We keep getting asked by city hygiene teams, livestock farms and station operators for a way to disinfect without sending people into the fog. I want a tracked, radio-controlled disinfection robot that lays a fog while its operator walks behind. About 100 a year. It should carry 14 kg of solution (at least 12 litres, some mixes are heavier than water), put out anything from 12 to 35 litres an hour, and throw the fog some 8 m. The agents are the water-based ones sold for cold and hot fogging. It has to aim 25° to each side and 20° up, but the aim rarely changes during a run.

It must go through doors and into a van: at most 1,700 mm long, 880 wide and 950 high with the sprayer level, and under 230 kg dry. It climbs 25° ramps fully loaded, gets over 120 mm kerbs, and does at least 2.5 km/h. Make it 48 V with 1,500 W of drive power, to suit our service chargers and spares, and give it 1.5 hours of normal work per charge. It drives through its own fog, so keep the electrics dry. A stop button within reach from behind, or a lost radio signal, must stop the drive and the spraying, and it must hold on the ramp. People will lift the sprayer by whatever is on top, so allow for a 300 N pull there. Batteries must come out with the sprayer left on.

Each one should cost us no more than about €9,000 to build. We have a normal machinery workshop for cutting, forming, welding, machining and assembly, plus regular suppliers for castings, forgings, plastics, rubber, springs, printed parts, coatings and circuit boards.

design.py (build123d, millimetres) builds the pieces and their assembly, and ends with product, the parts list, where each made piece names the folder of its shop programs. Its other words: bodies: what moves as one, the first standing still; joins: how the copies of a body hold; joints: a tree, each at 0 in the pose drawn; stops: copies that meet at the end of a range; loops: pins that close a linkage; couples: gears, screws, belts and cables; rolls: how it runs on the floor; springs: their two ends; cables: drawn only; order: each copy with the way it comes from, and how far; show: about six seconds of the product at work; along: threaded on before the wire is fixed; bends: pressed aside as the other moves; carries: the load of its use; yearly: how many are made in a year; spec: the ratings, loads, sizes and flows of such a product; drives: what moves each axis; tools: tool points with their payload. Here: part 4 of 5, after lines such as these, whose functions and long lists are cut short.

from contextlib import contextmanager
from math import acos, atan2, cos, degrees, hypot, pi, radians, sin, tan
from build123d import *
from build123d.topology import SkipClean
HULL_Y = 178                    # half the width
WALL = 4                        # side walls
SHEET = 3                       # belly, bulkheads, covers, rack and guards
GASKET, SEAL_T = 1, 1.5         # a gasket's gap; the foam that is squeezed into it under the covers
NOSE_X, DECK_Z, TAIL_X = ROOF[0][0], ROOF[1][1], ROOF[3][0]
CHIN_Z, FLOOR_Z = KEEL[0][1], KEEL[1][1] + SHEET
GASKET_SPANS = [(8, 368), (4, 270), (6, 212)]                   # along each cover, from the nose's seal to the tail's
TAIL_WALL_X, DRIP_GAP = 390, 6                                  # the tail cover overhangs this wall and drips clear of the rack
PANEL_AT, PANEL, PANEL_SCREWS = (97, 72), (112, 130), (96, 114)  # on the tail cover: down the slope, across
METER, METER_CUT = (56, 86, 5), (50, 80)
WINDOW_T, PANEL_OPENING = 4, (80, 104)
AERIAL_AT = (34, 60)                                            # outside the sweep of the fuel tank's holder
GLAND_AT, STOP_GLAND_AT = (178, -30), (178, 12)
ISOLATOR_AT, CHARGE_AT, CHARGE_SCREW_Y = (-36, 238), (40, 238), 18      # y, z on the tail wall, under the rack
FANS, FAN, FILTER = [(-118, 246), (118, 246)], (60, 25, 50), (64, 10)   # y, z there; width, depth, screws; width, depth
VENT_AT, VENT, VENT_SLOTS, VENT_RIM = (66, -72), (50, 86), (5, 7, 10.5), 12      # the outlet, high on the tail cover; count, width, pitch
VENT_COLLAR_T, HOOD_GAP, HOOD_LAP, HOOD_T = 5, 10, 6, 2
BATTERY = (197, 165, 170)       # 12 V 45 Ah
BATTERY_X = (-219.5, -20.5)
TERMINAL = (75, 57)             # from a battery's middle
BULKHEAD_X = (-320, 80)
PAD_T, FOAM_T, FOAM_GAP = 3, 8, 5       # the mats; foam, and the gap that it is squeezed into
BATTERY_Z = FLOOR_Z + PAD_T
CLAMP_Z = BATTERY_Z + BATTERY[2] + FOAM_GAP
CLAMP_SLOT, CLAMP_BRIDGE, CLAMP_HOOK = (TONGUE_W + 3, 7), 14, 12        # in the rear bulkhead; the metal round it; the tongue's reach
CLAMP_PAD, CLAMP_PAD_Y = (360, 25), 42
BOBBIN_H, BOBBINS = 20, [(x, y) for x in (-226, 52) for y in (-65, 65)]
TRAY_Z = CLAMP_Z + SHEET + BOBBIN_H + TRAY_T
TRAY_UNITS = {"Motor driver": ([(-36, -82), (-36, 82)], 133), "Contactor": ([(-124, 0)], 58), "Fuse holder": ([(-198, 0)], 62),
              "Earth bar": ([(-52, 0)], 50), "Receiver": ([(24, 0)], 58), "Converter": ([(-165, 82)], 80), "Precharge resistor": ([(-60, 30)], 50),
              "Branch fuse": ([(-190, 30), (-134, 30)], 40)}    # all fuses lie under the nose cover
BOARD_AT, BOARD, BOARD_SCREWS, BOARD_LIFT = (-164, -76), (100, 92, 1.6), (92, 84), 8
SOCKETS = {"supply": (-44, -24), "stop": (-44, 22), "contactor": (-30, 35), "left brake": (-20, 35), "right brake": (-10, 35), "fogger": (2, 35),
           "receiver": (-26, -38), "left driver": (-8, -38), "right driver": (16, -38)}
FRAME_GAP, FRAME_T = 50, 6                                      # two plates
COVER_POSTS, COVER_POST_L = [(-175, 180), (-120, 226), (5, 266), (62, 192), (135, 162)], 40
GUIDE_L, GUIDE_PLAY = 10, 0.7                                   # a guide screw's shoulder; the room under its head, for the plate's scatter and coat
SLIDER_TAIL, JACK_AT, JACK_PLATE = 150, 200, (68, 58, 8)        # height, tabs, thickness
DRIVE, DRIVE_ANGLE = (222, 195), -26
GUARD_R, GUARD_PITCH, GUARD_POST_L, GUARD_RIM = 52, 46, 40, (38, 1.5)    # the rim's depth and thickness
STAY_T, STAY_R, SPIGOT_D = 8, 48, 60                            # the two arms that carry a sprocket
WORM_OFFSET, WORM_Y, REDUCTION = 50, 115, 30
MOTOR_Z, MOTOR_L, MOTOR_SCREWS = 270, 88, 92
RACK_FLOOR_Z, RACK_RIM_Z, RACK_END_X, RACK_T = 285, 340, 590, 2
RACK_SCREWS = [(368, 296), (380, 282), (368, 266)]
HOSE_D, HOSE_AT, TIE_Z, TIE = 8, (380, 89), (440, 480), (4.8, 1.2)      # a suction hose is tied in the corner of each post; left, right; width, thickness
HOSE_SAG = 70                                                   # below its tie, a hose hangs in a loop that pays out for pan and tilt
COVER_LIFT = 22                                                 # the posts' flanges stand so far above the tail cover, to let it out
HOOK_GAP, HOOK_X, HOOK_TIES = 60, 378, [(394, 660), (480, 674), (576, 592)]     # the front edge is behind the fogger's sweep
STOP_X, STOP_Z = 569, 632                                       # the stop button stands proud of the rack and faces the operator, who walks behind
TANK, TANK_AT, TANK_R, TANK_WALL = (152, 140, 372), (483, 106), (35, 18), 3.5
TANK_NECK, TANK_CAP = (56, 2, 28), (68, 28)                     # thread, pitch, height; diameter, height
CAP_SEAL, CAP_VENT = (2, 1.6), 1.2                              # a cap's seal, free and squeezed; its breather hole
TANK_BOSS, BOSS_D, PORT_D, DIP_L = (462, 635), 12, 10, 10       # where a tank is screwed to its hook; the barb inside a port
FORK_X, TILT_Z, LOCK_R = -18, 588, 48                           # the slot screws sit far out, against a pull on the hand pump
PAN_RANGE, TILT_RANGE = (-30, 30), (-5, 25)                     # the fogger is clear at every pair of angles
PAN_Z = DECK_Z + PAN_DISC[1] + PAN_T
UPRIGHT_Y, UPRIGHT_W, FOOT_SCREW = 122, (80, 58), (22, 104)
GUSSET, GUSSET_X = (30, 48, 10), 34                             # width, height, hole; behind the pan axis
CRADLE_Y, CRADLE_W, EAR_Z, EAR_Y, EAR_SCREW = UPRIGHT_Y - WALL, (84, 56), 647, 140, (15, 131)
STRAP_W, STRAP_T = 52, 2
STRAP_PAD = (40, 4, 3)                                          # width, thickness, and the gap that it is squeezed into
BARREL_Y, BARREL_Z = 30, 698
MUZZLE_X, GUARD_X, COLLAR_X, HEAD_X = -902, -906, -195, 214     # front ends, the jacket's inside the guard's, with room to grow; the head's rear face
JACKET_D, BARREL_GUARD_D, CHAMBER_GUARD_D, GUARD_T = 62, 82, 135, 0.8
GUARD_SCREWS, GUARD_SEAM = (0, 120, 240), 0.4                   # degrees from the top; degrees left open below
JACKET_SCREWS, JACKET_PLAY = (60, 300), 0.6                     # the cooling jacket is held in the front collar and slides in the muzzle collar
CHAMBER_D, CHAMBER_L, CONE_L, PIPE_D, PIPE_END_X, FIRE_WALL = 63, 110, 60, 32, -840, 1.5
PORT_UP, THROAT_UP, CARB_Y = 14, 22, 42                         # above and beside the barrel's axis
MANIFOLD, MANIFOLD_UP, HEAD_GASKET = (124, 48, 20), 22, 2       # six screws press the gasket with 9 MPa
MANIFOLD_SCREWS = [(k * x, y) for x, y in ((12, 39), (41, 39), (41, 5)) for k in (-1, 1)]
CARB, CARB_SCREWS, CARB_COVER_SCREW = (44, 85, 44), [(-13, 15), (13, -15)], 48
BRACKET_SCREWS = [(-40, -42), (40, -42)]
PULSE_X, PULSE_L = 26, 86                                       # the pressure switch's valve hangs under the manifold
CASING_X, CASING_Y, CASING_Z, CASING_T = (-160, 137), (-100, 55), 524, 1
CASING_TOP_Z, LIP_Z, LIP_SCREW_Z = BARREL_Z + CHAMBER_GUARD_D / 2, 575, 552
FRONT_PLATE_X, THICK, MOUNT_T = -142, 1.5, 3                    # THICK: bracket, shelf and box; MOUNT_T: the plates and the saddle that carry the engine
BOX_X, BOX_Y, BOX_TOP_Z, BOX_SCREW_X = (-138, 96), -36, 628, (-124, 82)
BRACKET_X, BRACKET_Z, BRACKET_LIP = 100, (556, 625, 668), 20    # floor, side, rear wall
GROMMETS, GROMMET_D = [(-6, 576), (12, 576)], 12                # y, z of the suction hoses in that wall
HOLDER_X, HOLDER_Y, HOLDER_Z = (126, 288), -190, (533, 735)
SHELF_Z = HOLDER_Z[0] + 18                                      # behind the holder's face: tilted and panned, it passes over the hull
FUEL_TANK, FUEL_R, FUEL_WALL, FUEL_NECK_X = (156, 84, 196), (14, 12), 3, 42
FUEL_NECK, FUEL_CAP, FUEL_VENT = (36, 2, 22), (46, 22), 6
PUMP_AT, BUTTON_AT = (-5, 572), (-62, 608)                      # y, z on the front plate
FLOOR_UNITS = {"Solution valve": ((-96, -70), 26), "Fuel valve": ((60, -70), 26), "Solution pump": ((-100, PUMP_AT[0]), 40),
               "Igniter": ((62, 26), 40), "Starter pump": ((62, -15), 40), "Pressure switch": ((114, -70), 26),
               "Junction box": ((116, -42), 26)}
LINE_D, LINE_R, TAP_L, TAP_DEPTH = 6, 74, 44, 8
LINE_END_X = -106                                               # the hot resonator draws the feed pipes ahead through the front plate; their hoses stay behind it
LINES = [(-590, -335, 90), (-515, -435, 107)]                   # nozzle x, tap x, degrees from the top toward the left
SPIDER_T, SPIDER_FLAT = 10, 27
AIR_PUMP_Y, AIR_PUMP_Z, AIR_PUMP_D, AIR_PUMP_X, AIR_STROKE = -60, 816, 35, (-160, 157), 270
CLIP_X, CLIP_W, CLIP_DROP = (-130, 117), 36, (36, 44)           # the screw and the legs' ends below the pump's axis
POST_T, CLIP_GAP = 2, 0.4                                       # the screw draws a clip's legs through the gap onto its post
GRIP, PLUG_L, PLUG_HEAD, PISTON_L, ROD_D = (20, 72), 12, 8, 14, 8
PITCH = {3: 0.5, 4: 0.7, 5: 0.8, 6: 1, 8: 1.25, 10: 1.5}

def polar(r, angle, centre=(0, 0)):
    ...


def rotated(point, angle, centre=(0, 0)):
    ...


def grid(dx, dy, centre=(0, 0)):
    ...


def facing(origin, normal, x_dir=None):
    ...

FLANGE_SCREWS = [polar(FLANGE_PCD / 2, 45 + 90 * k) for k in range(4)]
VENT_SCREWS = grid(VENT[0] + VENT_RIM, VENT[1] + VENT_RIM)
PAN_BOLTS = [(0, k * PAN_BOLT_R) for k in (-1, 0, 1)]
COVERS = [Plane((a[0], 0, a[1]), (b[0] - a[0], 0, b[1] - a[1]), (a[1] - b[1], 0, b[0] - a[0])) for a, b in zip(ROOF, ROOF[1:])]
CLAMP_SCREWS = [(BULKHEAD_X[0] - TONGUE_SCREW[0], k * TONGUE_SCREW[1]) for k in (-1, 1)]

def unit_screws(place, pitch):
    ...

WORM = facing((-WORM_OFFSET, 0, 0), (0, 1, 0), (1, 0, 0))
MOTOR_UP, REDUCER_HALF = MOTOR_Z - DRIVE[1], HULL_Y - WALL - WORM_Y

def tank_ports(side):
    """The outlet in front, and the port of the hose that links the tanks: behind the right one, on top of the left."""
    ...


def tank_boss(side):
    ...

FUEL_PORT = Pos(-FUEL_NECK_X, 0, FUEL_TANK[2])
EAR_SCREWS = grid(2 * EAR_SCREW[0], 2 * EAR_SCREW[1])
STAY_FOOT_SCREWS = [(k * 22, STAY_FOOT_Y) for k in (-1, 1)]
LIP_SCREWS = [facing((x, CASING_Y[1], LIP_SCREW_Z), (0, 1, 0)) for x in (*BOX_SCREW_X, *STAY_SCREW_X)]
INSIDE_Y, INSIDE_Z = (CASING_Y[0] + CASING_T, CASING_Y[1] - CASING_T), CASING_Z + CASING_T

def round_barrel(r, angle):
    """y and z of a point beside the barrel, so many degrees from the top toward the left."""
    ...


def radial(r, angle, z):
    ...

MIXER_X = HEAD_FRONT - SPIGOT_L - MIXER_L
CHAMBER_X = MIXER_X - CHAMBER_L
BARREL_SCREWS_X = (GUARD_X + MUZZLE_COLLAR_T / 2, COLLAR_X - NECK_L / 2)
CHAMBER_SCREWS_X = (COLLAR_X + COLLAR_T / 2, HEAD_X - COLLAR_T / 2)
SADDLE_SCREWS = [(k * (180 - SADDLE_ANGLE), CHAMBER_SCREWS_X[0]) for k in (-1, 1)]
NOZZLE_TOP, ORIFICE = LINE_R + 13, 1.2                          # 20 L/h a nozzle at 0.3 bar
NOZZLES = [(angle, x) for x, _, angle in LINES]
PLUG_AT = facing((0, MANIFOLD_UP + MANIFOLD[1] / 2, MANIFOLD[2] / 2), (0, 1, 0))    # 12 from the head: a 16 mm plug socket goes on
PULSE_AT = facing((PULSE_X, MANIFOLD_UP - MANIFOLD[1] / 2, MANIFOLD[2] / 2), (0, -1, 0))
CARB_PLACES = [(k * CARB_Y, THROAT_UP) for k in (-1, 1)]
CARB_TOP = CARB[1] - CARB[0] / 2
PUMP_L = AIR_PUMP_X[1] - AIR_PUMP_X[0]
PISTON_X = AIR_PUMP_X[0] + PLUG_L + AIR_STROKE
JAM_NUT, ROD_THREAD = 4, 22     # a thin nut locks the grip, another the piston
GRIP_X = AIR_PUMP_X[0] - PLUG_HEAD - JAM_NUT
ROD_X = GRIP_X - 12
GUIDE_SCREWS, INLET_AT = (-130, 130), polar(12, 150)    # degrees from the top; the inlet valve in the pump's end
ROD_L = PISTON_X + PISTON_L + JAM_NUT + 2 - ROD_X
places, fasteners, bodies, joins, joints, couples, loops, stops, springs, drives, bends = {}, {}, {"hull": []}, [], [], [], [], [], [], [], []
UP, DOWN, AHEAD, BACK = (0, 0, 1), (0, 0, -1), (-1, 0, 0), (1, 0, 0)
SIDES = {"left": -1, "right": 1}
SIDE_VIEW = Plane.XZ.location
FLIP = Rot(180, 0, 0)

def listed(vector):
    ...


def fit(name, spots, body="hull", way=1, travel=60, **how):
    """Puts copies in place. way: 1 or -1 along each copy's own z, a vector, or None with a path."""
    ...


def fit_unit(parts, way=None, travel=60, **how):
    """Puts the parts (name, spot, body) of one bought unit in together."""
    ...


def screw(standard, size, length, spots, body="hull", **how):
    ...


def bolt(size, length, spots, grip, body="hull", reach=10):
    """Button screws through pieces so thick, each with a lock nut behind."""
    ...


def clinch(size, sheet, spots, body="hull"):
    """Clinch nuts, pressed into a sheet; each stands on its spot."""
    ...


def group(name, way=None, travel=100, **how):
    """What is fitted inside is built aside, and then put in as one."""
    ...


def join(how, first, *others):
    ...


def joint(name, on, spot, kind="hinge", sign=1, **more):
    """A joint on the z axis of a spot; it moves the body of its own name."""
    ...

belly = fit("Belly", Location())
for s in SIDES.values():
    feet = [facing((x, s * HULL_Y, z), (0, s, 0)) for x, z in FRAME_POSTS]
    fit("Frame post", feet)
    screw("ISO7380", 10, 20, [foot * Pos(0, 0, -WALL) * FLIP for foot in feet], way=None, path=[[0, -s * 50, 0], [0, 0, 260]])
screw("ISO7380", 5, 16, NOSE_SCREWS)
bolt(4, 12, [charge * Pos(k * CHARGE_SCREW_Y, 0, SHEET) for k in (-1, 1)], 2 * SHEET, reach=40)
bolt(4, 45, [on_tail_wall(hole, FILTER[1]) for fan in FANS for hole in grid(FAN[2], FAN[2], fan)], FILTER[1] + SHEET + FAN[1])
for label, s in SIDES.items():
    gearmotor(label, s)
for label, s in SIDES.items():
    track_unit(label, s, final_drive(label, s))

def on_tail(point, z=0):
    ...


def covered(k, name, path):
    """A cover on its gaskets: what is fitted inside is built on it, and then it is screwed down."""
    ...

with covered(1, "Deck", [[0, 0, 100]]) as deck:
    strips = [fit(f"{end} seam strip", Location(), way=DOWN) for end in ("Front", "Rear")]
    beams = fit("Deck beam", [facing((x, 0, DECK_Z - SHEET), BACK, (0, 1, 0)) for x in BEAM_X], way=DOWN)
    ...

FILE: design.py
# ---------------------------------------------------------------- batteries and electrics
# They go in and come out through the nose cover's opening, with deck and fogger left on; the tray comes with the clamp, after two screws
for x in BATTERY_X[::-1]:
    way_in = [[BATTERY_X[0] - x, 0, 0]] * (x != BATTERY_X[0]) + [[0, 0, 320]]
    join("glue", fit("Battery mat", Pos(x, 0, FLOOR_Z), way=None, path=way_in), belly)  # contact adhesive
for x in BATTERY_X[::-1]:
    way_in = [[BATTERY_X[0] - x, 0, 0]] * (x != BATTERY_X[0]) + [[0, 0, 320]]
    fit("Battery", [Pos(x, s * (BATTERY[1] / 2 + 0.5), BATTERY_Z) * Rot(0, 0, 90 - 90 * s) for s in (-1, 1)], way=None, path=way_in)
with group("clamp with electrics", path=[[-CLAMP_HOOK - 3, 0, 0], [0, 0, 9], [-110, 0, 0], [0, 0, 28], [-100, 0, 0], [0, 0, 120]]):
    clamp = fit("Battery clamp", Pos(0, 0, CLAMP_Z))
    clinch(5, clamp, [Pos(*spot, CLAMP_Z) * FLIP for spot in BOBBINS])
    join("glue", clamp, *fit("Clamp pad", [Pos(sum(BATTERY_X) / 2, s * CLAMP_PAD_Y, CLAMP_Z - FOAM_T) for s in (-1, 1)], way=-1))
    fit("Rubber mount", [Pos(*spot, CLAMP_Z + SHEET) for spot in BOBBINS])
    with group("electrics", UP):
        fit("Electrics tray", Pos(0, 0, TRAY_Z))
        for unit, (spots, pitch) in TRAY_UNITS.items():
            fit(unit, [Pos(*spot, TRAY_Z) for spot in spots])
        screw("ISO7380", 4, 8, [Pos(*hole, TRAY_Z + SHEET) for spots, pitch in TRAY_UNITS.values() for spot in spots for hole in unit_screws(spot, pitch)])
        fit("Board spacer", [Pos(*hole, TRAY_Z) for hole in grid(*BOARD_SCREWS, BOARD_AT)])
        fit("Control board", Pos(*BOARD_AT, TRAY_Z + BOARD_LIFT))
        screw("ISO7380", 3, 6, [Pos(*hole, TRAY_Z + BOARD_LIFT + BOARD[2]) for hole in grid(*BOARD_SCREWS, BOARD_AT)])
    screw("ISO7380", 5, 10, [Pos(*spot, TRAY_Z) for spot in BOBBINS])
screw("ISO7380", 6, 12, [Pos(*hole, CLAMP_Z + SHEET) for hole in CLAMP_SCREWS])
with covered(0, "Nose cover", [listed(COVERS[0].x_dir * -8), listed(COVERS[0].z_dir * 100)]) as cover:  # it slides under the pan disc's edge
    join("glue", fit("Nose seal", COVERS[0].location * Pos(0, 0, -SHEET), way=-1), cover)
join("glue", fit("Tail seal", on_tail((GASKET_SPANS[2][1], 0), -SHEET - GASKET)), belly)

# ---------------------------------------------------------------- rack
with group("rack", BACK):
    tray = fit("Rack tray", Location())
    back = fit("Rack back", facing((TAIL_X + SHEET, 0, 0), AHEAD, (0, -1, 0)))
    join("weld", tray, back)
    join("weld", fit("Rack rib", SIDE_VIEW, way=UP, travel=280), tray, back)
    for s in SIDES.values():
        join("weld", fit("Rack side", Pos(0, s * (HULL_Y + SHEET / 2)) * SIDE_VIEW, way=(0, s, 0)), tray, back)
    hooks = fit("Tank hook", [Pos(0, s * (HOOK_GAP + SHEET) / 2) * SIDE_VIEW for s in SIDES.values()], way=UP, travel=200)
    stop = facing((STOP_X, 0, STOP_Z), BACK, (0, 1, 0))
    join("weld", back, *hooks)
    join("weld", fit("Stop plate", stop), *hooks)
    for x, z in HOOK_TIES:
        fit("Hook tie", facing((x, -HOOK_GAP / 2, z), (0, 1, 0)), way=UP if z > 600 else BACK)
    screw("ISO7380", 5, 10, [facing((x, s * (HOOK_GAP / 2 + SHEET), z), (0, s, 0)) for s in (-1, 1) for x, z in HOOK_TIES])
    fit("Stop button", stop)
    fit("Stop contacts", stop * Pos(0, 0, -SHEET), way=-1)
screw("ISO7380", 6, 12, [facing((x, s * (HULL_Y + SHEET), z), (0, s, 0)) for s in (-1, 1) for x, z in RACK_SCREWS])

# ---------------------------------------------------------------- tail cover, which comes off with the rack in place
with covered(2, "Tail cover", [[0, 0, COVER_LIFT], listed(COVERS[2].x_dir * -60), [0, 400, 0]]) as cover:
    fit("Battery meter", on_tail(PANEL_AT))
    fit("Panel frame", on_tail(PANEL_AT))
    fit("Panel seal", on_tail(PANEL_AT, METER[2] / 2))
    fit("Panel window", on_tail(PANEL_AT, METER[2]))
    bolt(4, 20, [on_tail(hole, METER[2] + WINDOW_T) for hole in grid(*PANEL_SCREWS, PANEL_AT)], SHEET + METER[2] + WINDOW_T)
    vent, hood = on_tail(VENT_AT), VENT_COLLAR_T + HOOD_GAP + HOOD_T
    fit("Vent collar", vent)  # bedded in sealant
    fit("Hood spacer", [vent * Pos(*hole, VENT_COLLAR_T) for hole in VENT_SCREWS])
    fit("Vent hood", vent * Pos(0, 0, hood - HOOD_T))
    bolt(4, 30, [vent * Pos(*hole, hood) for hole in VENT_SCREWS], SHEET + hood)
    fit("Aerial", on_tail(AERIAL_AT))
    fit("Lock nut M6", on_tail(AERIAL_AT, -SHEET) * FLIP, travel=20)
    for gland, spot in (("Gland", GLAND_AT), ("Small gland", STOP_GLAND_AT)):
        fit(gland, on_tail(spot))
        fit(f"{gland} nut", on_tail(spot, -SHEET) * FLIP)

# ---------------------------------------------------------------- fork
FORK = Pos(FORK_X, 0)
pan_plate = fit("Pan plate", FORK * Pos(0, 0, PAN_Z), "pan")
pan_washers = fit("Washer M8", [FORK * Pos(*bolt, PAN_Z) for bolt in PAN_BOLTS])
fit("Lock nut M8", [FORK * Pos(*bolt, PAN_Z + 1.6) for bolt in PAN_BOLTS], travel=25)
uprights = []
for label, s in SIDES.items():
    with group(f"{label} upright", UP):
        uprights.append(fit(f"{label.title()} upright", facing((FORK_X, s * UPRIGHT_Y, 0), (0, -s, 0), (s, 0, 0)), "pan"))
        corner = facing((FORK_X + GUSSET_X, s * (UPRIGHT_Y - WALL), PAN_Z + WALL), (-s, 0, 0), (0, -s, 0))
        join("weld", fit("Foot gusset", corner, "pan", BACK), uprights[-1])
screw("ISO7380", 6, 10, [FORK * Pos(*hole, PAN_Z + WALL) for hole in grid(2 * FOOT_SCREW[0], 2 * FOOT_SCREW[1])], "pan")
fit("Cradle", FORK, "tilt", travel=120)
trunnions = [facing((FORK_X, s * UPRIGHT_Y, z), (0, s, 0)) for s in (-1, 1) for z in (TILT_Z, TILT_Z - LOCK_R)]
tilt_washers = fit("Washer M8", trunnions, "tilt")
tilt_bolts = screw("ISO7380", 8, 20, [spot * Pos(0, 0, 1.6) for spot in trunnions], "tilt")
fit("Lock nut M8", [spot * FLIP * Pos(0, 0, WALL + SHEET) for spot in trunnions], "tilt", travel=25)
fit("Cradle stay", facing((FORK_X, CASING_Y[1], 0), (0, 1, 0), AHEAD), "tilt", UP, 140)
bolt(5, 16, [FORK * Pos(*hole, CASING_Z + SHEET) for hole in STAY_FOOT_SCREWS], 2 * SHEET, "tilt")
joint("pan", "hull", FORK * Pos(0, 0, PAN_Z), range=list(PAN_RANGE), holds_by=[pan_washers[0], pan_plate])
joint("tilt", "pan", facing((FORK_X, 0, TILT_Z), (0, 1, 0)), range=list(TILT_RANGE), holds_by=[tilt_washers[1], uprights[0]])
stops += [{"joint": "pan", "at": angle, "between": [pan_plate, pan_bolts[0]]} for angle in PAN_RANGE]
stops += [{"joint": "tilt", "at": angle, "between": [tilt_bolts[1], uprights[0]]} for angle in TILT_RANGE]

# ---------------------------------------------------------------- fogger
BARREL = facing((0, BARREL_Y, BARREL_Z), BACK, UP)
HEAD_FACE = facing((HEAD_X, BARREL_Y, BARREL_Z), BACK, (0, 1, 0))
AIR_PUMP = facing((0, AIR_PUMP_Y, AIR_PUMP_Z), BACK, UP)
MANIFOLD_FACE = HEAD_FACE * Pos(0, 0, HEAD_GASKET)
CARBS = [MANIFOLD_FACE * Pos(*spot, MANIFOLD[2] + GASKET) for spot in CARB_PLACES]
FUEL_AT = Pos(sum(HOLDER_X) / 2, (HOLDER_Y + CASING_Y[0]) / 2, SHELF_Z + THICK)
LEFT = (0, -1, 0)


def guard_screws(d, x):
    screw("ISO7380", 4, 8, [BARREL * radial(d / 2, angle, x) for angle in GUARD_SCREWS], "tilt")


def engine():
    with group("burner"):
        head = fit("Engine head", BARREL, "tilt")
        mixer = fit("Mixing tube", BARREL * Pos(PORT_UP, 0, MIXER_X), "tilt", -1)
        end = fit("Chamber end", BARREL * Pos(0, 0, MIXER_X), "tilt", -1)
        chamber = fit("Chamber", BARREL * Pos(0, 0, CHAMBER_X), "tilt", -1)
        cone = fit("Cone", BARREL * Pos(0, 0, CHAMBER_X - CONE_L), "tilt", -1)
        join("weld", mixer, head, end)  # TIG
        join("weld", chamber, end, cone)
        join("weld", fit("Resonator", BARREL, "tilt", -1), cone)
        join("weld", fit("Chamber jacket", BARREL, "tilt", -1, 1100), head)
    for angle, x in NOZZLES[::-1]:
        fit("Spider", BARREL * Pos(0, 0, x) * Rot(0, 0, angle), "tilt", -1, 400)
        fit("Set screw M4x8", BARREL * radial(PIPE_D / 2 + 8, angle + 120, x), "tilt")
    fit("Chamber guard", BARREL, "tilt", -1, 1100)
    fit("Front collar", BARREL, "tilt", -1, 700)
    for x in CHAMBER_SCREWS_X:
        guard_screws(CHAMBER_GUARD_D, x)
    fit("Cooling jacket", BARREL, "tilt", -1, 700)
    fit("Set screw M4x8", [BARREL * radial(JACKET_D / 2 + 8, angle, BARREL_SCREWS_X[1]) for angle in JACKET_SCREWS], "tilt")
    fit("Barrel guard", BARREL, "tilt", -1, 740)
    guard_screws(BARREL_GUARD_D, BARREL_SCREWS_X[1])
    fit("Muzzle collar", BARREL, "tilt", -1, 200)
    guard_screws(BARREL_GUARD_D, BARREL_SCREWS_X[0])
    fit("Manifold gasket", HEAD_FACE, "tilt")
    fit("Manifold", MANIFOLD_FACE, "tilt")
    screw("ISO4762", 5, 25, [MANIFOLD_FACE * Pos(*hole, MANIFOLD[2] - 6) for hole in MANIFOLD_SCREWS], "tilt")
    fit("Spark plug", MANIFOLD_FACE * PLUG_AT, "tilt")
    fit("Carburettor gasket", CARBS, "tilt")
    fit("Carburettor", CARBS, "tilt")
    screw("ISO4762", 4, 50, [carb * Pos(*hole, CARB[2]) for carb in CARBS for hole in CARB_SCREWS], "tilt")


def solution_lines():
    for k, (name, (x, middle, angle)) in enumerate(zip(("Upper", "Lower"), LINES)):
        line = lambda at: BARREL * Pos(*polar(LINE_R, angle), at) * Rot(0, 0, 90)
        nozzle = fit("Nozzle", BARREL * radial(0, angle, x), "tilt")
        pipe = fit(f"{name} injector pipe", line(x + 2), "tilt", None, path=[[10, 0, 0], [0, -60, 0]])
        join("solder", pipe, nozzle)  # silver-brazed with a torch
        fit("Sealing washer", BARREL * radial(NOZZLE_TOP, angle, x), "tilt")
        screw("ISO7380", 6, 8, BARREL * radial(NOZZLE_TOP + GASKET, angle, x), "tilt")  # taken out to clean the orifice
        lever = f"{name.lower()} tap"
        body, handle = fit_unit([("Tap", line(middle), "tilt"), ("Tap lever", line(middle), lever)], path=[[12, 0, 0], [0, -60, 0]])
        feed = fit(f"{name} feed pipe", line(middle + TAP_L / 2 - TAP_DEPTH), "tilt", travel=720)
        join("crimp", body, pipe, feed)  # compression nuts and ferrules, which can be undone
        joint(lever, "tilt", line(middle) * Rot(0, 90, 0), sign=2 * k - 1, range=[0, 90], holds_by=[handle, body])

def air_pump():
    mouth, end = (AIR_PUMP * Pos(0, 0, x) for x in AIR_PUMP_X)
    barrel = fit("Pump barrel", mouth, "tilt")
    join("solder", fit("Pump end", end, "tilt"), barrel)
    for x in CLIP_X[::-1]:
        join("clamp", fit("Pump clip", Pos(x, AIR_PUMP_Y, AIR_PUMP_Z), "tilt", AHEAD, PUMP_L), barrel)
    with group("plunger", AHEAD, 320):
        fit("Pump rod", AIR_PUMP * Pos(0, 0, ROD_X), "air pump")
        piston = fit("Piston", AIR_PUMP * Pos(0, 0, PISTON_X), "air pump")
        fit("Thin nut M8", AIR_PUMP * Pos(0, 0, PISTON_X + PISTON_L), "air pump")
        seal = fit("Piston ring", AIR_PUMP * Pos(0, 0, PISTON_X + PISTON_L / 2), "air pump")
    guide = fit("Rod guide", mouth * FLIP, "tilt")
    screw("ISO7380", 3, 6, [mouth * radial(AIR_PUMP_D / 2, angle, PLUG_L / 2) for angle in GUIDE_SCREWS], "tilt")
    nut, grip = (fit(name, AIR_PUMP * Pos(0, 0, GRIP_X), "air pump", -1) for name in ("Thin nut M8", "Pump grip"))
    fit("Check valve", end * Pos(0, 0, PLUG_HEAD), "tilt")
    fit("Inlet valve", end * Pos(*INLET_AT, PLUG_HEAD), "tilt")
    joint("air pump", "tilt", AIR_PUMP * Pos(0, 0, GRIP_X), "slide", -1, range=[0, AIR_STROKE], holds_by=[seal, barrel])
    stops.extend([{"joint": "air pump", "at": 0, "between": [nut, guide]}, {"joint": "air pump", "at": AIR_STROKE, "between": [piston, guide]}])


def vessel(name, size, spot, neck_x, kind, ports, body):
    """A tank with its neck, hose fittings, seal and cap."""
    shell, mouth = fit(name, spot, body), spot * Pos(neck_x, 0, size[2])
    join("weld", shell, fit(f"{kind} neck", mouth, body), *fit(f"{kind} fitting", [spot * port for port in ports], body))  # spin welds
    lip = mouth * Pos(0, 0, (TANK_NECK if kind == "Tank" else FUEL_NECK)[2])
    fit(f"{kind} seal", lip, body)
    lid = fit(f"{kind} cap", lip * Pos(0, 0, CAP_SEAL[1]), body)
    if kind == "Fuel":
        join("snap", fit("Vent valve", lip * Pos(0, 0, CAP_SEAL[1]), body, travel=20), lid)
    return shell


with group("fogger", UP, 160):
    casing = fit("Casing", Location(), "tilt")
    front_face = facing((FRONT_PLATE_X, 0, 0), BACK, (0, 1, 0))
    front = fit("Front plate", front_face, "tilt", AHEAD)
    ribs = [facing((x - CLIP_W / 2 - 2 * POST_T, 0, 0), BACK, (0, 1, 0)) for x in CLIP_X]
    join("weld", casing, *fit("Pump post", ribs, "tilt", None, path=[[0, 45, 0], [0, 0, 280]]))
    bracket = fit("Engine bracket", Pos(0, 0, BRACKET_Z[0]), "tilt", BACK, 200)
    holder = fit("Tank holder", facing((sum(HOLDER_X) / 2, HOLDER_Y, HOLDER_Z[0]), (0, 1, 0), AHEAD), "tilt", LEFT)
    shelf = fit("Tank shelf", FUEL_AT * Pos(0, CASING_T / 2, -THICK), "tilt", -1)
    join("weld", casing, front, bracket, holder, shelf)  # TIG stitches
    join("weld", shelf, holder)
    join("weld", fit("Engine saddle", BARREL, "tilt", AHEAD), front)
    plate = fit("Engine plate", facing((HEAD_X, 0, 0), BACK, (0, 1, 0)), "tilt")
    join("weld", plate, bracket, casing)
    join("snap", plate, *fit("Grommet", [facing((HEAD_X, *hole), BACK) for hole in GROMMETS], "tilt", travel=20))
    for unit, (spot, pitch) in FLOOR_UNITS.items():
        first = [70, 0, 0] if unit == "Solution pump" else [0, 40 * (spot[1] < BOX_Y), 70]
        fit(unit, Pos(*spot, INSIDE_Z), "tilt", None, path=[[220, 0, 0]] if spot[0] > BRACKET_X else [first, [0, 0, 260]])
        screw("ISO7380", 4, 8, [Pos(*hole, CASING_Z) * FLIP for hole in unit_screws(spot, pitch)], "tilt")
    fit("Start button", front_face * Pos(*BUTTON_AT) * FLIP, "tilt")
    fit("Button nut", front_face * Pos(*BUTTON_AT, MOUNT_T), "tilt", travel=25)
    with group("control box", UP, 260):
        box = fit("Control box", Location(), "tilt")
        clinch(5, box, [spot * FLIP * Pos(0, 0, CASING_T + THICK) for spot in LIP_SCREWS], "tilt")
    screw("ISO7380", 5, 8, LIP_SCREWS[:2], "tilt")
    with group("engine", UP, 200):
        engine()
    screw("ISO7380", 6, 12, [HEAD_FACE * Pos(*hole, MOUNT_T) for hole in BRACKET_SCREWS], "tilt")
    screw("ISO7380", 5, 12, [BARREL * radial(CHAMBER_GUARD_D / 2 + MOUNT_T, angle, x) for angle, x in SADDLE_SCREWS], "tilt")
    fit("Pulse valve", MANIFOLD_FACE * PULSE_AT, "tilt", travel=20)
    solution_lines()
    fit("Intake cover", MANIFOLD_FACE * Pos(0, 0, MANIFOLD[2] + GASKET + CARB[2]), "tilt")
    screw("ISO7380", 4, 12, [carb * Pos(0, CARB_COVER_SCREW, CARB[2] + 4) for carb in CARBS], "tilt")
    crowns = [Pos((carb * Pos(0, CARB_TOP, CARB[2] / 2)).position) for carb in CARBS]
    fit("Carburettor cap", [crown * Pos(-6, 0) for crown in crowns], "tilt")
    screw("ISO7380", 4, 12, [crown * Pos(0, 0, 4) for crown in crowns], "tilt")
    with group("fuel tank", UP, 260):
        join("rests", vessel("Fuel tank", FUEL_TANK, FUEL_AT, FUEL_NECK_X, "Fuel", [FUEL_PORT], "tilt"), shelf)
screw("ISO7380", 5, 10, [spot * Pos(0, 0, SHEET) for spot in LIP_SCREWS[2:]], "tilt")
with group("padded strap", UP, 140):
    join("glue", fit("Strap", FORK, "tilt"), fit("Strap pad", FORK * Pos(0, 0, CASING_TOP_Z + STRAP_PAD[2] - STRAP_PAD[1]), "tilt", -1, 140))
bolt(5, 12, [FORK * Pos(*hole, EAR_Z + STRAP_T) for hole in EAR_SCREWS], STRAP_T + SHEET, "tilt")
with group("hand pump", UP):
    air_pump()
clip_grip = POST_T + 2 * (CLIP_GAP + CASING_T)
bolt(4, 12, [facing((x, AIR_PUMP_Y - clip_grip / 2, AIR_PUMP_Z - CLIP_DROP[0]), LEFT) for x in CLIP_X], clip_grip, "tilt")

for s, z in zip(SIDES.values(), TIE_Z):
    join("tie", fit("Cable tie", Pos(0, 0, z) * Rot(90 - 90 * s, 0, 0), way=None, in_place="tied"), back)
TANKS = {s: Pos(TANK_AT[0], s * TANK_AT[1], RACK_FLOOR_Z + RACK_T) for s in SIDES.values()}
for label, s in SIDES.items():
    with group(f"{label} tank", UP, 420):
        shell = vessel(f"{label.title()} tank", TANK, TANKS[s], 0, "Tank", tank_ports(s), "hull")
        join("weld", fit("Tank boss", TANKS[s] * tank_boss(s)), shell)  # spin weld
    screw("ISO4017", 6, 16, facing((TANK_BOSS[0], s * HOOK_GAP / 2, TANK_BOSS[1]), (0, -s, 0)))


# ================================================================ cables and hoses
# 48 V 45 Ah: four batteries in series > 60 A fuse > isolator > contactor > two drivers (18 A each, 44 A for seconds at the peak).
#     A resistor across the contactor charges the drivers, so that it closes on a few volts; its 0.8 A can't turn a braked motor.
#     All returns meet on the earth bar; the hull carries no current. One 10 A fuse behind the main fuse guards the charging socket's lead,
#     another behind the isolator those of the converter, the meter and both fans. Each lead that leaves the tray has a keyed plug
#     The fans run while the isolator is on. They blow 55 m3/h of filtered air from under the rack past the gearmotors, and keep the fog out;
#     it leaves under the hood at the top of the tail cover, as does the gas of a charge.
# 12 V 15 A: converter > control board (10 A fuse) > stop button > rail SAFE, 6.3 A in all. The board switches on it the contactor's coil,
#     both brakes, and through the fogger's harness the solution pump, both valves, the starter pump and the igniter.
#     So the stop button, or a lost radio signal, drops the contactor, applies the brakes and shuts both valves.
# 5 V 0.1 A: the board's module > receiver, whose aerial stands on the tail cover.
# Each motor: three phases and five Hall wires from its driver; each driver: speed, direction, enable and pulses from the board.
# Inputs through the harness: start button, and the pressure switch that stops the solution when the engine stops.
RED, DARK, GREY, PALE_BLUE, AMBER = "red rubber", "black rubber", "grey rubber", "#a9d3ee plastic", "#d8c27a plastic"
cables = []


def cable(d, finish, hull=(), fogger=(), bend=3.2):
    """A run through corners on the hull and then on the fogger, each bent to a radius of so many diameters."""
    corners = [("hull", Vector(p)) for p in hull] + [("tilt", Vector(p)) for p in fogger]
    ways = [(b - a).normalized() for (_, a), (_, b) in zip(corners, corners[1:])]
    through = [[*corners[0], ways[0]]]
    for (body, corner), before, after in zip(corners[1:], ways, ways[1:]):
        setback = bend * d * tan(radians(before.get_angle(after)) / 2)
        through += [[body, corner - before * setback, before], [body, corner + after * setback, after]]
    through.append([*corners[-1], ways[-1]])
    cables.append({"d": d, "finish": finish, "through": [[body, listed(point), listed(way)] for body, point, way in through]})


def terminal(row, end, side):
    return BATTERY_X[row] + end * TERMINAL[0], side * (BATTERY[1] / 2 + 0.5 + TERMINAL[1]), BATTERY_Z + BATTERY[2] + 6


def rising(point, z):
    """From a terminal straight up to a height."""
    return [point, (*point[:2], z)]


def falling(z, point):
    return rising(point, z)[::-1]


def on_unit(name, dx, dy, up, k=0):
    x, y = TRAY_UNITS[name][0][k]
    return x + dx, y + dy, TRAY_Z + up


def socket(name):
    return BOARD_AT[0] + SOCKETS[name][0], BOARD_AT[1] + SOCKETS[name][1], TRAY_Z + BOARD_LIFT + BOARD[2]


def into_tail(point, depth, lead=40):
    """Up to the back of a unit in the tail cover."""
    return [tuple(on_tail(point, -depth - more).position) for more in (lead, 0)]


def behind_tail(point, dy, depth):
    """Level through the motors' room, to the back of a unit in the tail wall."""
    return [(x, point[0] + dy, point[1]) for x in (200, TAIL_WALL_X - depth)]


def on_floor(name, dx, dy, up):
    (x, y), _ = FLOOR_UNITS[name]
    return x + dx, y + dy, INSIDE_Z + up


def along(point, dx=0, dy=0):
    """A terminal on an upright face, and the corner that lies so far out from it."""
    return [point, (point[0] + dx, point[1] + dy, point[2])]


# Power
MINUS, PLUS, LIVE, SWITCHED = terminal(0, -1, -1), terminal(0, -1, 1), on_unit("Contactor", 10, 0, 52), on_unit("Contactor", -10, 0, 52)
for s in SIDES.values():
    cable(6.5, RED, [terminal(0, 1, s), terminal(1, -1, s)])
cable(6.5, RED, [terminal(1, 1, -1), *((BULKHEAD_X[1] - 5, y, CLAMP_Z + 8) for y in (-124, 124)), terminal(1, 1, 1)])
cable(6.5, RED, [*rising(PLUS, 345), *along(on_unit("Fuse holder", -26, 0, 16), -40)[::-1]])
cable(6.5, RED, [*rising(on_unit("Fuse holder", 20, -6, 24), 388), (-140, -32, 388), (130, -32, 388), *behind_tail(ISOLATOR_AT, -8, 41)])
cable(6.5, RED, [*behind_tail(ISOLATOR_AT, 8, 41)[::-1], (140, 0, LIVE[2]), LIVE])
cable(6.5, DARK, [*rising(MINUS, 345), (-240, -22, 379), (-110, -25, 379), *falling(379, on_unit("Earth bar", -15, -5, 18))])
cable(3.5, RED, [*behind_tail(CHARGE_AT, 5, 22)[::-1], (120, 45, 380), (-150, 42, 380), *falling(380, on_unit("Branch fuse", 9, 0, 24))])
cable(5, RED, rising(on_unit("Fuse holder", 20, 5, 24), 382) + falling(382, on_unit("Branch fuse", -12, 0, 24)))
cable(3.5, DARK, [*behind_tail(CHARGE_AT, -5, 22)[::-1], (120, 18, 374), *falling(374, on_unit("Earth bar", 16, 4, 18))])
cable(3.5, RED, rising(LIVE, 404) + falling(404, on_unit("Branch fuse", 10, 0, 24, 1)))
cable(2.5, RED, [LIVE, *falling(LIVE[2], on_unit("Precharge resistor", -16, 0, 16))])
cable(2.5, RED, [*rising(SWITCHED, 402), (-100, 16, 402), *falling(378, on_unit("Precharge resistor", 16, 0, 16))])
cable(3, RED, [*rising(on_unit("Branch fuse", -10, 0, 24, 1), 375), (-222, 40, 375), *along(on_unit("Converter", -35, -26, 16), -22)[::-1]])
cable(3, DARK, rising(on_unit("Earth bar", -15, 5, 18), 384) + falling(384, on_unit("Converter", 24, -33, 30)))
cable(2.5, RED, [*into_tail((PANEL_AT[0], PANEL_AT[1] + 16), 18, 28)[::-1], (215, 40, 340), (110, 38, 396), *falling(396, on_unit("Branch fuse", -4, 4, 24, 1))])
cable(2.5, DARK, [*into_tail((PANEL_AT[0], PANEL_AT[1] + 6), 18, 28)[::-1], (215, 30, 340), (110, 26, 386), *falling(386, on_unit("Earth bar", 10, 6, 18))])
# Fans, on two cores from the converter's input
left_fan, right_fan = ((TAIL_WALL_X - SHEET - FAN[1] / 2, y - s * FAN[0] / 2, z + 22) for s, (y, z) in zip((-1, 1), FANS))
cable(4, DARK, [*rising(on_unit("Converter", 28, -14, 30), 387), (100, 54, 387), (170, 52, 270), *along((*right_fan[:2], FANS[1][1] + 14), dy=-22)[::-1]])
cable(4, DARK, [right_fan, left_fan])
# Drives
for k, (label, s) in enumerate(SIDES.items()):
    front = lambda y, up: along(on_unit("Motor driver", -61.5, s * y, up, k), -18)[::-1]
    motor_x = DRIVE[0] - WORM_OFFSET
    cable(5, RED, [SWITCHED, (-115.5, s * 50, SWITCHED[2]), *front(-32, 16)])
    cable(5, DARK, [*rising(on_unit("Earth bar", 0, s * 5, 18), 384), (-115.5, s * 62, 384), *front(-20, 12)])
    cable(4, GREY, [*rising(socket(f"{label} driver"), 388 + 8 * s), *[(-160, 40, 396)] * k, (-115.5, s * 104, 388 + 8 * s), *front(22, 14)])
    cable(8, DARK, along(on_unit("Motor driver", 61.5, s * 26, 16, k), 40) + along((motor_x - 52, s * WORM_Y, MOTOR_Z + 56), -24)[::-1])
    cable(4, GREY, along(on_unit("Motor driver", 61.5, s * 6, 20, k), 50) + along((motor_x - 52, s * WORM_Y, MOTOR_Z + 74), -16)[::-1])
    cable(4, DARK, [*rising(socket(f"{label} brake"), 394), (-168, -20 + 66 * s, 394), (-85, s * 84, 394), (84, s * WORM_Y, 394),
                    *along((motor_x - 42, s * WORM_Y, MOTOR_Z + MOTOR_L + 12), -24)[::-1]])
# Control
cable(5, DARK, [*along(on_unit("Converter", -35, -12, 16), -32), (-234, -30, 372), *falling(380, socket("supply"))])
cable(5, GREY, [*rising(socket("stop"), 386), (-90, -42, 396), (124, -42, 396), (200, -6, 300), *into_tail(STOP_GLAND_AT, -50, 100), (425, 12, 440), (425, 12, 570),
                *along((STOP_X - SHEET - 40, 8, STOP_Z), -30)[::-1]])
cable(3.5, DARK, [*rising(socket("contactor"), 373), (-166, -12, 373), *along(on_unit("Contactor", -20, 0, 14), -14)[::-1]])
cable(3, GREY, [*rising(socket("receiver"), 380), (-90, -56, 380), *falling(380, on_unit("Receiver", -14, -6, 16))])
cable(3, DARK, [*rising(on_unit("Receiver", 14, 0, 16), 366), (100, 32, 366), *into_tail(AERIAL_AT, 12, 26)])
# The fogger's harness and its branches. A loop of 390 from the gland to the junction box keeps its bends over 4 diameters at any pan and tilt
cable(9.5, DARK, [*rising(socket("fogger"), 392), (-90, -52, 392), (120, -50, 392), (225, -10, 262), *into_tail(GLAND_AT, -62, 125), (390, -44, 500), (270, -44, 440)],
      along(on_floor("Junction box", 19, 2, 13), 60)[::-1], bend=4)
branch = lambda dy, up, dx: along(on_floor("Junction box", -19, dy, up), dx)
cable(3, DARK, fogger=branch(-10, 20, -12) + along(on_floor("Fuel valve", 10.5, 0, 46), 14.5)[::-1])
cable(3, DARK, fogger=branch(-8, 5, -160) + along(on_floor("Solution valve", 10.5, 0, 46), 22)[::-1])
cable(3, DARK, fogger=branch(-2, 5, -207) + along(on_floor("Solution pump", -10, -25, 47), dy=-14)[::-1])
cable(3, DARK, fogger=branch(-2, 20, -35) + [on_floor("Starter pump", 0, -14, 26)])
cable(3, DARK, fogger=branch(6, 10, -80) + along(on_floor("Igniter", -28, 0, 10), -17)[::-1])
cable(3, GREY, fogger=branch(-8, 12, -105) + along((FRONT_PLATE_X + 18, *BUTTON_AT), 90)[::-1])
cable(3, GREY, fogger=along(on_floor("Junction box", 19, -9, 6), 15) + along(on_floor("Pressure switch", 19, -5, 6), 17)[::-1])
PLUG_TOP = tuple((MANIFOLD_FACE * PLUG_AT * Pos(0, 0, 40)).position)
cable(5, RED, fogger=[*rising(on_floor("Igniter", 14, 0, 44), 596), (130, 0, 596), (202, -48, 640), (202, -48, 804), *falling(804, PLUG_TOP)])
cable(2.5, DARK, fogger=rising(on_floor("Igniter", 24, 12, 32), 572) + falling(572, (112, 38, BRACKET_Z[0] + THICK)))  # the spark's return, to the engine's bracket
# Solution: dip tubes > pump > valve > taps > nozzles. The board sets the pump's speed for 10 to 42 L/h. The pale hose lets one tank overflow into the other.
barbs = {s: [tuple((TANKS[s] * port * Pos(0, 0, 12)).position) for port in tank_ports(s)] for s in SIDES.values()}
cable(7, PALE_BLUE, [*along(barbs[1][1], 26), (597, 72, 668), (599, -26, 690), (562, -72, 698), *falling(698, barbs[-1][1])])
for s, tie, grommet in zip((-1, 1), TIE_Z, GROMMETS):  # they meet in a tee at the pump's inlet, as the two feeds do at the valve
    post = HOSE_AT[0], s * HOSE_AT[1]
    cable(HOSE_D, DARK, [*along(barbs[s][0], -26), (369, s * 80, 566), (*post, 526), (*post, tie - HOSE_SAG), (332, s * 62, tie - HOSE_SAG), (330, s * 30, tie)],
          along((on_floor("Solution pump", 40, 0, 0)[0], *grommet), 322)[::-1])
    dip = tuple((TANKS[s] * tank_ports(s)[0] * Pos(0, 0, -DIP_L)).position)
    cable(8, AMBER, [*along(dip, 30), (dip[0] + 30, dip[1], RACK_FLOOR_Z + RACK_T + TANK_WALL + 3)])  # a dip tube to the tank's floor
cable(6, AMBER, fogger=along(on_floor("Solution pump", 40, -12, 32), 36) + along(on_floor("Solution valve", 20, 0, 14), 52)[::-1])
for (_, _, angle), dx in zip(LINES, (-15, 15)):  # FKM hoses, 7 x 5, each pushed 15 over its feed pipe and held by a clip
    cable(7, AMBER, fogger=[*rising(on_floor("Solution valve", dx, -4, 24), 625), (-70, -72, round_barrel(LINE_R, angle)[1] - 26),
                            *along((LINE_END_X, *round_barrel(LINE_R, angle)), 34)[::-1]])


# Petrol: dip tube > valve > carburettors, which draw it up themselves.
# Starting air: hand pump or starter pump > carburettors. Engine running: manifold > pulse valve > pressure switch.
def carb_port(k, side, back, up):
    return tuple((CARBS[k] * Pos(side * (CARB[0] / 2 - 2 * (up > CARB[0] / 2)), up, back)).position)


cable(5, AMBER, fogger=rising(tuple((FUEL_AT * FUEL_PORT * Pos(0, 0, -DIP_L)).position), SHELF_Z + THICK + FUEL_WALL + 3))
cable(5, AMBER, fogger=[*rising(tuple((FUEL_AT * FUEL_PORT * Pos(0, 0, 12)).position), 782), (165, -86, 782), (165, -86, 600), *falling(600, on_floor("Fuel valve", 15, -4, 24))])
cable(5, AMBER, fogger=[*rising(on_floor("Fuel valve", -15, 0, 24), 614), (190, -66, 614), *along(carb_port(0, -1, 14, 0), dy=-24)[::-1]])
cable(5, DARK, fogger=along((AIR_PUMP_X[1] + PLUG_HEAD + 18, AIR_PUMP_Y, AIR_PUMP_Z), 50) + along(carb_port(0, -1, 12, 50), dy=-26)[::-1])
cable(5, DARK, fogger=[*rising(on_floor("Starter pump", -18, 0, 40), 588), (110, -42, 590), (266, -62, 606), *along(carb_port(0, -1, 30, 50), dy=-26)[::-1]])
cable(5, DARK, fogger=[*rising(tuple((MANIFOLD_FACE * PULSE_AT * Pos(0, 0, PULSE_L)).position), BRACKET_Z[0] - 6), (186, -40, BRACKET_Z[0] - 6),
                       *along(on_floor("Pressure switch", 12, 0, 18), 36)[::-1]])
for finish, up in ((AMBER, -8), (DARK, 50)):
    cable(5, finish, fogger=[carb_port(0, 1, 22, up), carb_port(1, -1, 22, up)])


# ================================================================ what each piece is
STEEL, ALUMINIUM, SOFT_ALUMINIUM, STAINLESS = "mild steel S235", "aluminium 6061-T6", "aluminium 5052-H32", "stainless steel 304"
BLACK, GOLD, BLUE = "#17181b paint", "brass", "#2446c4 plastic"
MADE = {
    (STEEL, BLACK): ["Belly", "Bulkhead", "Rear bulkhead", "Nose plate", "Front seam strip", "Rear seam strip", "Deck handle", "Arm plate", "Pan disc", "Pan plate", "Cradle",
                     "Cradle stay", "Strap", "Control box", "Shoe bracket", "Deck beam", "Deck rib"],
    ("structural steel S355", BLACK): ["Left hull side", "Right hull side", "Deck", "Jack plate", "Left upright", "Right upright", "Foot gusset"],
    (SOFT_ALUMINIUM, BLACK): ["Nose cover", "Tail cover", "Side cover", "Chain guard", "Guard rim", "Hub cap", "Rack tray", "Rack back",
                              "Rack rib", "Rack side", "Tank hook", "Stop plate", "Vent hood"],
    (ALUMINIUM, BLACK): ["Frame plate", "Inner arm", "Outer arm", "Frame post", "Frame spacer", "Wheel carrier", "Idler slider", "Bogie beam", "Large wheel",
                         "Top roller", "Road wheel", "Drive housing", "Bearing cup", "Sprocket disc"],
    (ALUMINIUM, "aluminium"): ["Hub spacer", "Front collar", "Muzzle collar", "Manifold"],
    (SOFT_ALUMINIUM, "aluminium"): ["Battery clamp", "Electrics tray"],
    ("steel C45", "steel"): ["Axle", "Bogie axle", "Drive shaft", "Sprocket shaft"],
    ("stainless steel 303", "stainless steel"): ["Arm sleeve", "Frame sleeve", "Seal sleeve", "Shaft sleeve"],
    (STAINLESS, "stainless steel"): ["End washer", "Engine head", "Mixing tube", "Chamber end", "Chamber", "Cone", "Resonator", "Cooling jacket", "Chamber jacket", "Spider", "Pump rod",
                                     "Upper injector pipe", "Upper feed pipe", "Lower injector pipe", "Lower feed pipe"],
    (STAINLESS, GOLD): ["Casing", "Front plate", "Engine saddle", "Engine bracket", "Engine plate", "Tank holder", "Tank shelf", "Pump post", "Barrel guard", "Chamber guard", "Pump clip"],
    ("brass C260", "#d9a520 paint"): ["Pump barrel"],
    ("stainless steel 316", "stainless steel"): ["Nozzle"],
    ("brass C360", "brass"): ["Rod guide", "Pump end"],
    ("acetal (POM)", "black plastic"): ["Panel frame", "Vent collar", "Piston", "Pump grip", "Chain shoe"],
    ("acrylic", "clear"): ["Panel window"],
    ("HDPE", "#f2f2f4 plastic"): ["Left tank", "Right tank", "Fuel tank", "Tank neck", "Fuel neck"],
    ("HDPE", "#f8731c plastic"): ["Tank cap"],
    ("HDPE", "black plastic"): ["Fuel cap", "Toothed wheel"],
    ("PA12", BLUE): ["Intake cover", "Carburettor cap"],
    ("rubber NR", "black rubber"): ["Tyre"],
    ("rubber EPDM", "black rubber"): ["Battery mat", "Reducer pad", "Tank seal"],
    ("rubber NBR", "black rubber"): ["Fuel seal"],
    ("silicone", "black rubber"): ["Strap pad"],
    ("foam", "black rubber"): ["Nose gasket", "Deck gasket", "Tail gasket", "Seam seal", "Nose seal", "Tail seal", "Panel seal", "Clamp pad"],  # closed-cell EPDM
    ("card", "grey"): ["Housing gasket", "Carburettor gasket", "Manifold gasket"],  # aramid fibre jointing, and graphite laminate at the manifold
    ("FR4", "green"): ["Control board"],
}


def thread(male, size, spot, length, pitch=None):
    """A thread from a spot along its -z."""
    return {"male": male, "d": size, "pitch": pitch or PITCH[size], "from": listed(spot.position), "to": listed((spot * Pos(0, 0, -length)).position)}


def bought(name, material, finish, grams, *threads):
    return {"bought": name, "material": material, "finish": finish, "grams": grams, **({"threads": list(threads)} if threads else {})}


def reducer_threads(side):
    return [*(thread(False, 8, facing((*rotated(hole, DRIVE_ANGLE), side * REDUCER_HALF), (0, 0, side)), 17) for hole in FLANGE_SCREWS),
            *(thread(False, 6, WORM * Pos(*hole, MOTOR_UP), 10) for hole in grid(MOTOR_SCREWS, MOTOR_SCREWS))]


def floor_unit(name, label, material, finish, grams):
    return bought(label, material, finish, grams, *(thread(False, 4, Pos(*hole) * FLIP, 9) for hole in unit_screws((0, 0), FLOOR_UNITS[name][1])))


def spacer_unit(size, length, stud, finish, grams):
    ends = [thread(False, size, Pos(0, 0, length), min(2.5 * size, length - 2)), thread(True, size, Pos(), stud) if stud else thread(False, size, FLIP, 2.5 * size)]
    return bought(f"hexagon spacer M{size} x {length}", "steel", finish, grams, *ends)


REDUCER = "worm reducer size 50, 30:1, hollow shaft 25 mm"
MOTOR = "brushless motor 48 V 750 W 3000 rpm with Hall sensors and spring-applied brake 12 V 14 W 4 N m"
DAMPER = "coil-over damper 150 mm, spring 41 N/mm, 118 mm free, rubber bumper"
TAP = "stainless mini ball valve with lever, 6 mm compression ends"
STOP = "emergency stop button 22 mm, latching, NC 10 A, with a sealed contact housing, IP67"
ISOLATOR = "battery isolator switch 48 V 100 A"
BOUGHT = {
    "Track belt": bought("corded rubber track 150 x 60 with two rows of drive lugs", "rubber", "#2a2a2c rubber", 6800),
    "Chain": bought("roller chain 08B-1, 50 links", "steel", "steel", 440),
    "Chain sprocket": bought("chain sprocket 08B-1, 18 teeth, hub 56 x 28, bore 25 with keyway", "steel", "blackened steel", 470),
    "Left reducer": bought(REDUCER, "aluminium", "grey paint", 2300, *reducer_threads(1)),
    "Right reducer": bought(REDUCER, "aluminium", "grey paint", 2300, *reducer_threads(-1)),
    "Worm wheel": bought(REDUCER, "bronze", "bronze", 900),
    "Worm": bought(REDUCER, "steel", "steel", 400),
    "Motor": bought(MOTOR, "aluminium", "black paint", 3200),
    "Motor rotor": bought(MOTOR, "steel", "steel", 1300),
    "Brake": bought(MOTOR, "steel", "zinc steel", 750),
    "Lip seal": bought("shaft seal DIN 3760 32 x 52 x 7 NBR", "rubber", "black rubber", 15),
    "Key": bought("parallel key DIN 6885 8 x 7 x 25", "steel", "steel", 10),
    "Drive key": bought("parallel key DIN 6885 8 x 7 x 50", "steel", "steel", 21),
    "Damper body": bought(DAMPER, "aluminium", "black paint", 130),
    "Damper rod": bought(DAMPER, "steel", "chrome", 90),
    "Spring": bought(DAMPER, "spring steel", "red paint", 230),
    "Flanged bush": bought("flanged plain bush 12 x 14 x 6", "bronze", "bronze", 3),
    "Circlip": {**bought("circlip DIN 472 35 x 1.5", "spring steel", "blackened steel", 3), "flexible": True},
    "Shaft clip": {**bought("circlip DIN 471 25 x 1.2", "spring steel", "blackened steel", 2), "flexible": True},
    "Lock washer": bought("serrated conical lock washer NF E 25-511 L M8", "spring steel", "zinc steel", 4),
    "Rivet nut": bought("blind rivet nut M5, flat head, closed end", "steel", "zinc steel", 3, thread(False, 5, Pos(0, 0, -5), 10)),
    "Guide screw": bought("shoulder screw ISO 7379 10 x 10 M8", "steel", "zinc steel", 20, thread(True, 8, Pos(0, 0, -GUIDE_L), 13)),
    "Cover post": spacer_unit(6, COVER_POST_L, FRAME_T, "blackened steel", 24),
    "Guard post": spacer_unit(6, GUARD_POST_L, STAY_T, "blackened steel", 24),
    "Hook tie": spacer_unit(5, HOOK_GAP, 0, "blackened steel", 22),
    "Board spacer": spacer_unit(3, BOARD_LIFT, 5, "brass", 2),
    "Battery": bought("sealed lead-acid battery 12 V 45 Ah with a folding handle", "ABS", "#33363b plastic", 14000),
    "Rubber mount": bought("rubber mount 20 x 20 M5", "rubber", "black rubber", 14, thread(True, 5, Pos(), 6), thread(False, 5, Pos(0, 0, BOBBIN_H), 8)),
    "Motor driver": bought("brushless motor driver 48 V 50 A", "aluminium", "aluminium", 480),
    "Converter": bought("DC converter 48 V to 12 V 15 A", "aluminium", "aluminium", 280),
    "Receiver": bought("radio receiver 2.4 GHz 5 V, 8 channels, PPM", "ABS", "black plastic", 20),
    "Contactor": bought("DC contactor 48 V 100 A, coil 12 V 4 W", "PA6", "black plastic", 190),
    "Precharge resistor": bought("wirewound resistor 68 ohm 50 W in an aluminium housing", "aluminium", "aluminium", 30),
    "Fan": bought("fan 60 x 25, 48 V 4 W, 60 m3/h, IP55", "PBT", "black plastic", 80),
    "Fan filter": bought("louvred filter guard for a 60 mm fan, with a coalescing mat", "ABS", "black plastic", 16),
    "Hood spacer": bought("spacer sleeve 4.3 x 8 x 10", "aluminium", "black paint", 1),
    "Vent valve": bought("snap-in tank vent valve, FKM, opens inward at 10 mbar and outward at 150 mbar", "rubber", "black rubber", 0.5),
    "Fuse holder": bought("fuse holder with MIDI fuse 58 V 60 A", "PA6", "red plastic", 45),
    "Branch fuse": bought("fuse holder with blade fuse 58 V 10 A", "PA6", "black plastic", 15),
    "Earth bar": bought("busbar 100 A with cover", "brass", "black plastic", 60),
    "Battery meter": bought("battery meter 48 V with display", "ABS", "#20303c plastic", 60),
    "Aerial": bought("whip aerial 2.4 GHz", "brass", "black plastic", 14, thread(True, 6, Pos(), 12)),
    "Stop button": bought(STOP, "PA6", "red plastic", 25, thread(True, 22, Pos(), 14, 1)),
    "Stop contacts": bought(STOP, "PA6", "grey plastic", 30, thread(False, 22, Pos(), 13, 1)),
    "Isolator knob": bought(ISOLATOR, "PA6", "black plastic", 25, thread(True, 22, Pos(), 14, 1)),
    "Isolator": bought(ISOLATOR, "PA6", "black plastic", 90, thread(False, 22, Pos(), 13, 1)),
    "Charge socket": bought("charging socket 48 V 10 A with cap", "PA6", "black plastic", 35),
    "Solution pump": floor_unit("Solution pump", "diaphragm pump 12 V 24 W 60 L/h with strainer and 2 bar bypass", "PP", "black plastic", 520),
    "Igniter": floor_unit("Igniter", "spark igniter 12 V 6 W", "PBT", "black plastic", 90),
    "Starter pump": floor_unit("Starter pump", "air pump 12 V 6 W with non-return valve", "ABS", "grey plastic", 80),
    "Solution valve": floor_unit("Solution valve", "solenoid valve 12 V 4 W, normally shut, stainless with FKM seals", STAINLESS, "stainless steel", 130),
    "Fuel valve": floor_unit("Fuel valve", "solenoid valve 12 V 4 W, normally shut, for petrol", "brass", "brass", 130),
    "Pressure switch": floor_unit("Pressure switch", "pressure switch 0.1 bar 12 V, normally open", "brass", "black plastic", 45),
    "Junction box": floor_unit("Junction box", "sealed junction box with keyed 9-way plug, 12 V 10 A", "PA6", "grey plastic", 35),
    "Start button": bought("push button 12 mm 12 V 3 A", "ABS", "red plastic", 10, thread(True, 12, Pos(), 18, 1)),
    "Spark plug": bought("spark plug M10 x 1, 16 mm hexagon", "steel", "white plastic", 25, thread(True, 10, Pos(), 13, 1)),
    "Carburettor": bought("self-priming pulse-jet carburettor, 14 mm, with non-return diaphragm", "aluminium", "aluminium", 210,
                          thread(False, 4, Pos(0, CARB_COVER_SCREW, CARB[2]), 12), thread(False, 4, facing((0, CARB_TOP, CARB[2] / 2), (0, 1, 0)), 12)),
    "Pulse valve": bought("one-way restrictor M8 x 1 with damping chamber and hose barb, FKM", "brass", BLUE, 35, thread(True, 8, Pos(), 8, 1)),
    "Tap": bought(TAP, STAINLESS, "stainless steel", 35),
    "Tap lever": bought(TAP, "PA6", BLUE, 8),
    "Check valve": bought("non-return valve M10 x 1 with hose barb", "brass", "black plastic", 15, thread(True, 10, Pos(), 8, 1)),
    "Inlet valve": bought("screw-in non-return valve M5, opens inward", "brass", "brass", 2, thread(True, 5, Pos(), 8)),
    "Sealing washer": bought("copper sealing washer DIN 7603 A 6 x 10", "copper", "copper", 0.4),
    "Grommet": bought("grommet 8 x 12 for 3 mm sheet", "rubber", "black rubber", 1),
    "Cable tie": {**bought("cable tie 4.8 x 200", "PA6", "white plastic", 1), "flexible": True},
    "Tank fitting": bought("spin-weld hose fitting, barbed inside and outside for 5 mm bore", "HDPE", "grey plastic", 3),
    "Fuel fitting": bought("spin-weld hose fitting, barbed inside and outside for 3 mm bore", "HDPE", "grey plastic", 3),
    "Tank boss": bought("spin-weld boss with blind brass insert M6", "HDPE", "#f2f2f4 plastic", 6, thread(False, 6, Pos(0, 0, 3), 14)),
    **{name: {"bought": standard} for name, standard in {
        "Inner ring 6202": "BEARING 6202", "Outer ring 6202": "BEARING 6202", "Inner ring 6205": "BEARING 6205", "Outer ring 6205": "BEARING 6205",
        **{f"Lock nut M{size}": f"ISO10511 M{size}" for size in (4, 5, 6, 8)}, "Thin nut M8": "ISO4035 M8", "Thin nut M10": "ISO4035 M10",
        "Gland nut": "ISO4035 M16x1.5", "Small gland nut": "ISO4035 M12x1.5", "Button nut": "ISO4035 M12x1", "Clinch nut M6": "CLINCH M6",
        "Washer M8": "ISO7089 M8", "Washer M10": "ISO7089 M10", "Clinch nut M5": "CLINCH M5", "Stop dowel": "ISO2338 6x45", "Carrier dowel": "ISO2338 6x60",
        "Set screw M4x8": "ISO4026 M4x8", "Gland": "GLAND M16", "Small gland": "GLAND M12", "Piston ring": "ORING 28x3"}.items()},
    **{name: {"bought": standard, "finish": "zinc steel"} for name, standard in fasteners.items()},
}
# Threads between two made pieces
THREADS = {
    "Tank neck": [thread(True, TANK_NECK[0], Pos(0, 0, TANK_NECK[2]), TANK_NECK[2] - 7, TANK_NECK[1])],
    "Tank cap": [thread(False, TANK_NECK[0], Pos(0, 0, -4), TANK_CAP[1] - 8, TANK_NECK[1])],
    "Fuel neck": [thread(True, FUEL_NECK[0], Pos(0, 0, FUEL_NECK[2]), FUEL_NECK[2] - 7, FUEL_NECK[1])],
    "Fuel cap": [thread(False, FUEL_NECK[0], Pos(0, 0, -4), FUEL_CAP[1] - 8, FUEL_NECK[1])],
    "Idler slider": [thread(False, 10, facing((SLIDER_TAIL, 0, 0), BACK), 18)],
    "Nozzle": [thread(True, 6, Pos(0, 0, SPIDER_FLAT - 2), 7)],
    "Spider": [thread(False, 6, radial(SPIDER_FLAT, 0, 0), 11)],
    "Pump rod": [thread(True, 8, end, ROD_THREAD) for end in (Pos(0, 0, ROD_L), FLIP)],
    "Piston": [thread(False, 8, Pos(0, 0, PISTON_L), PISTON_L)],
    "Pump grip": [thread(False, 8, Pos(), 15)],
}
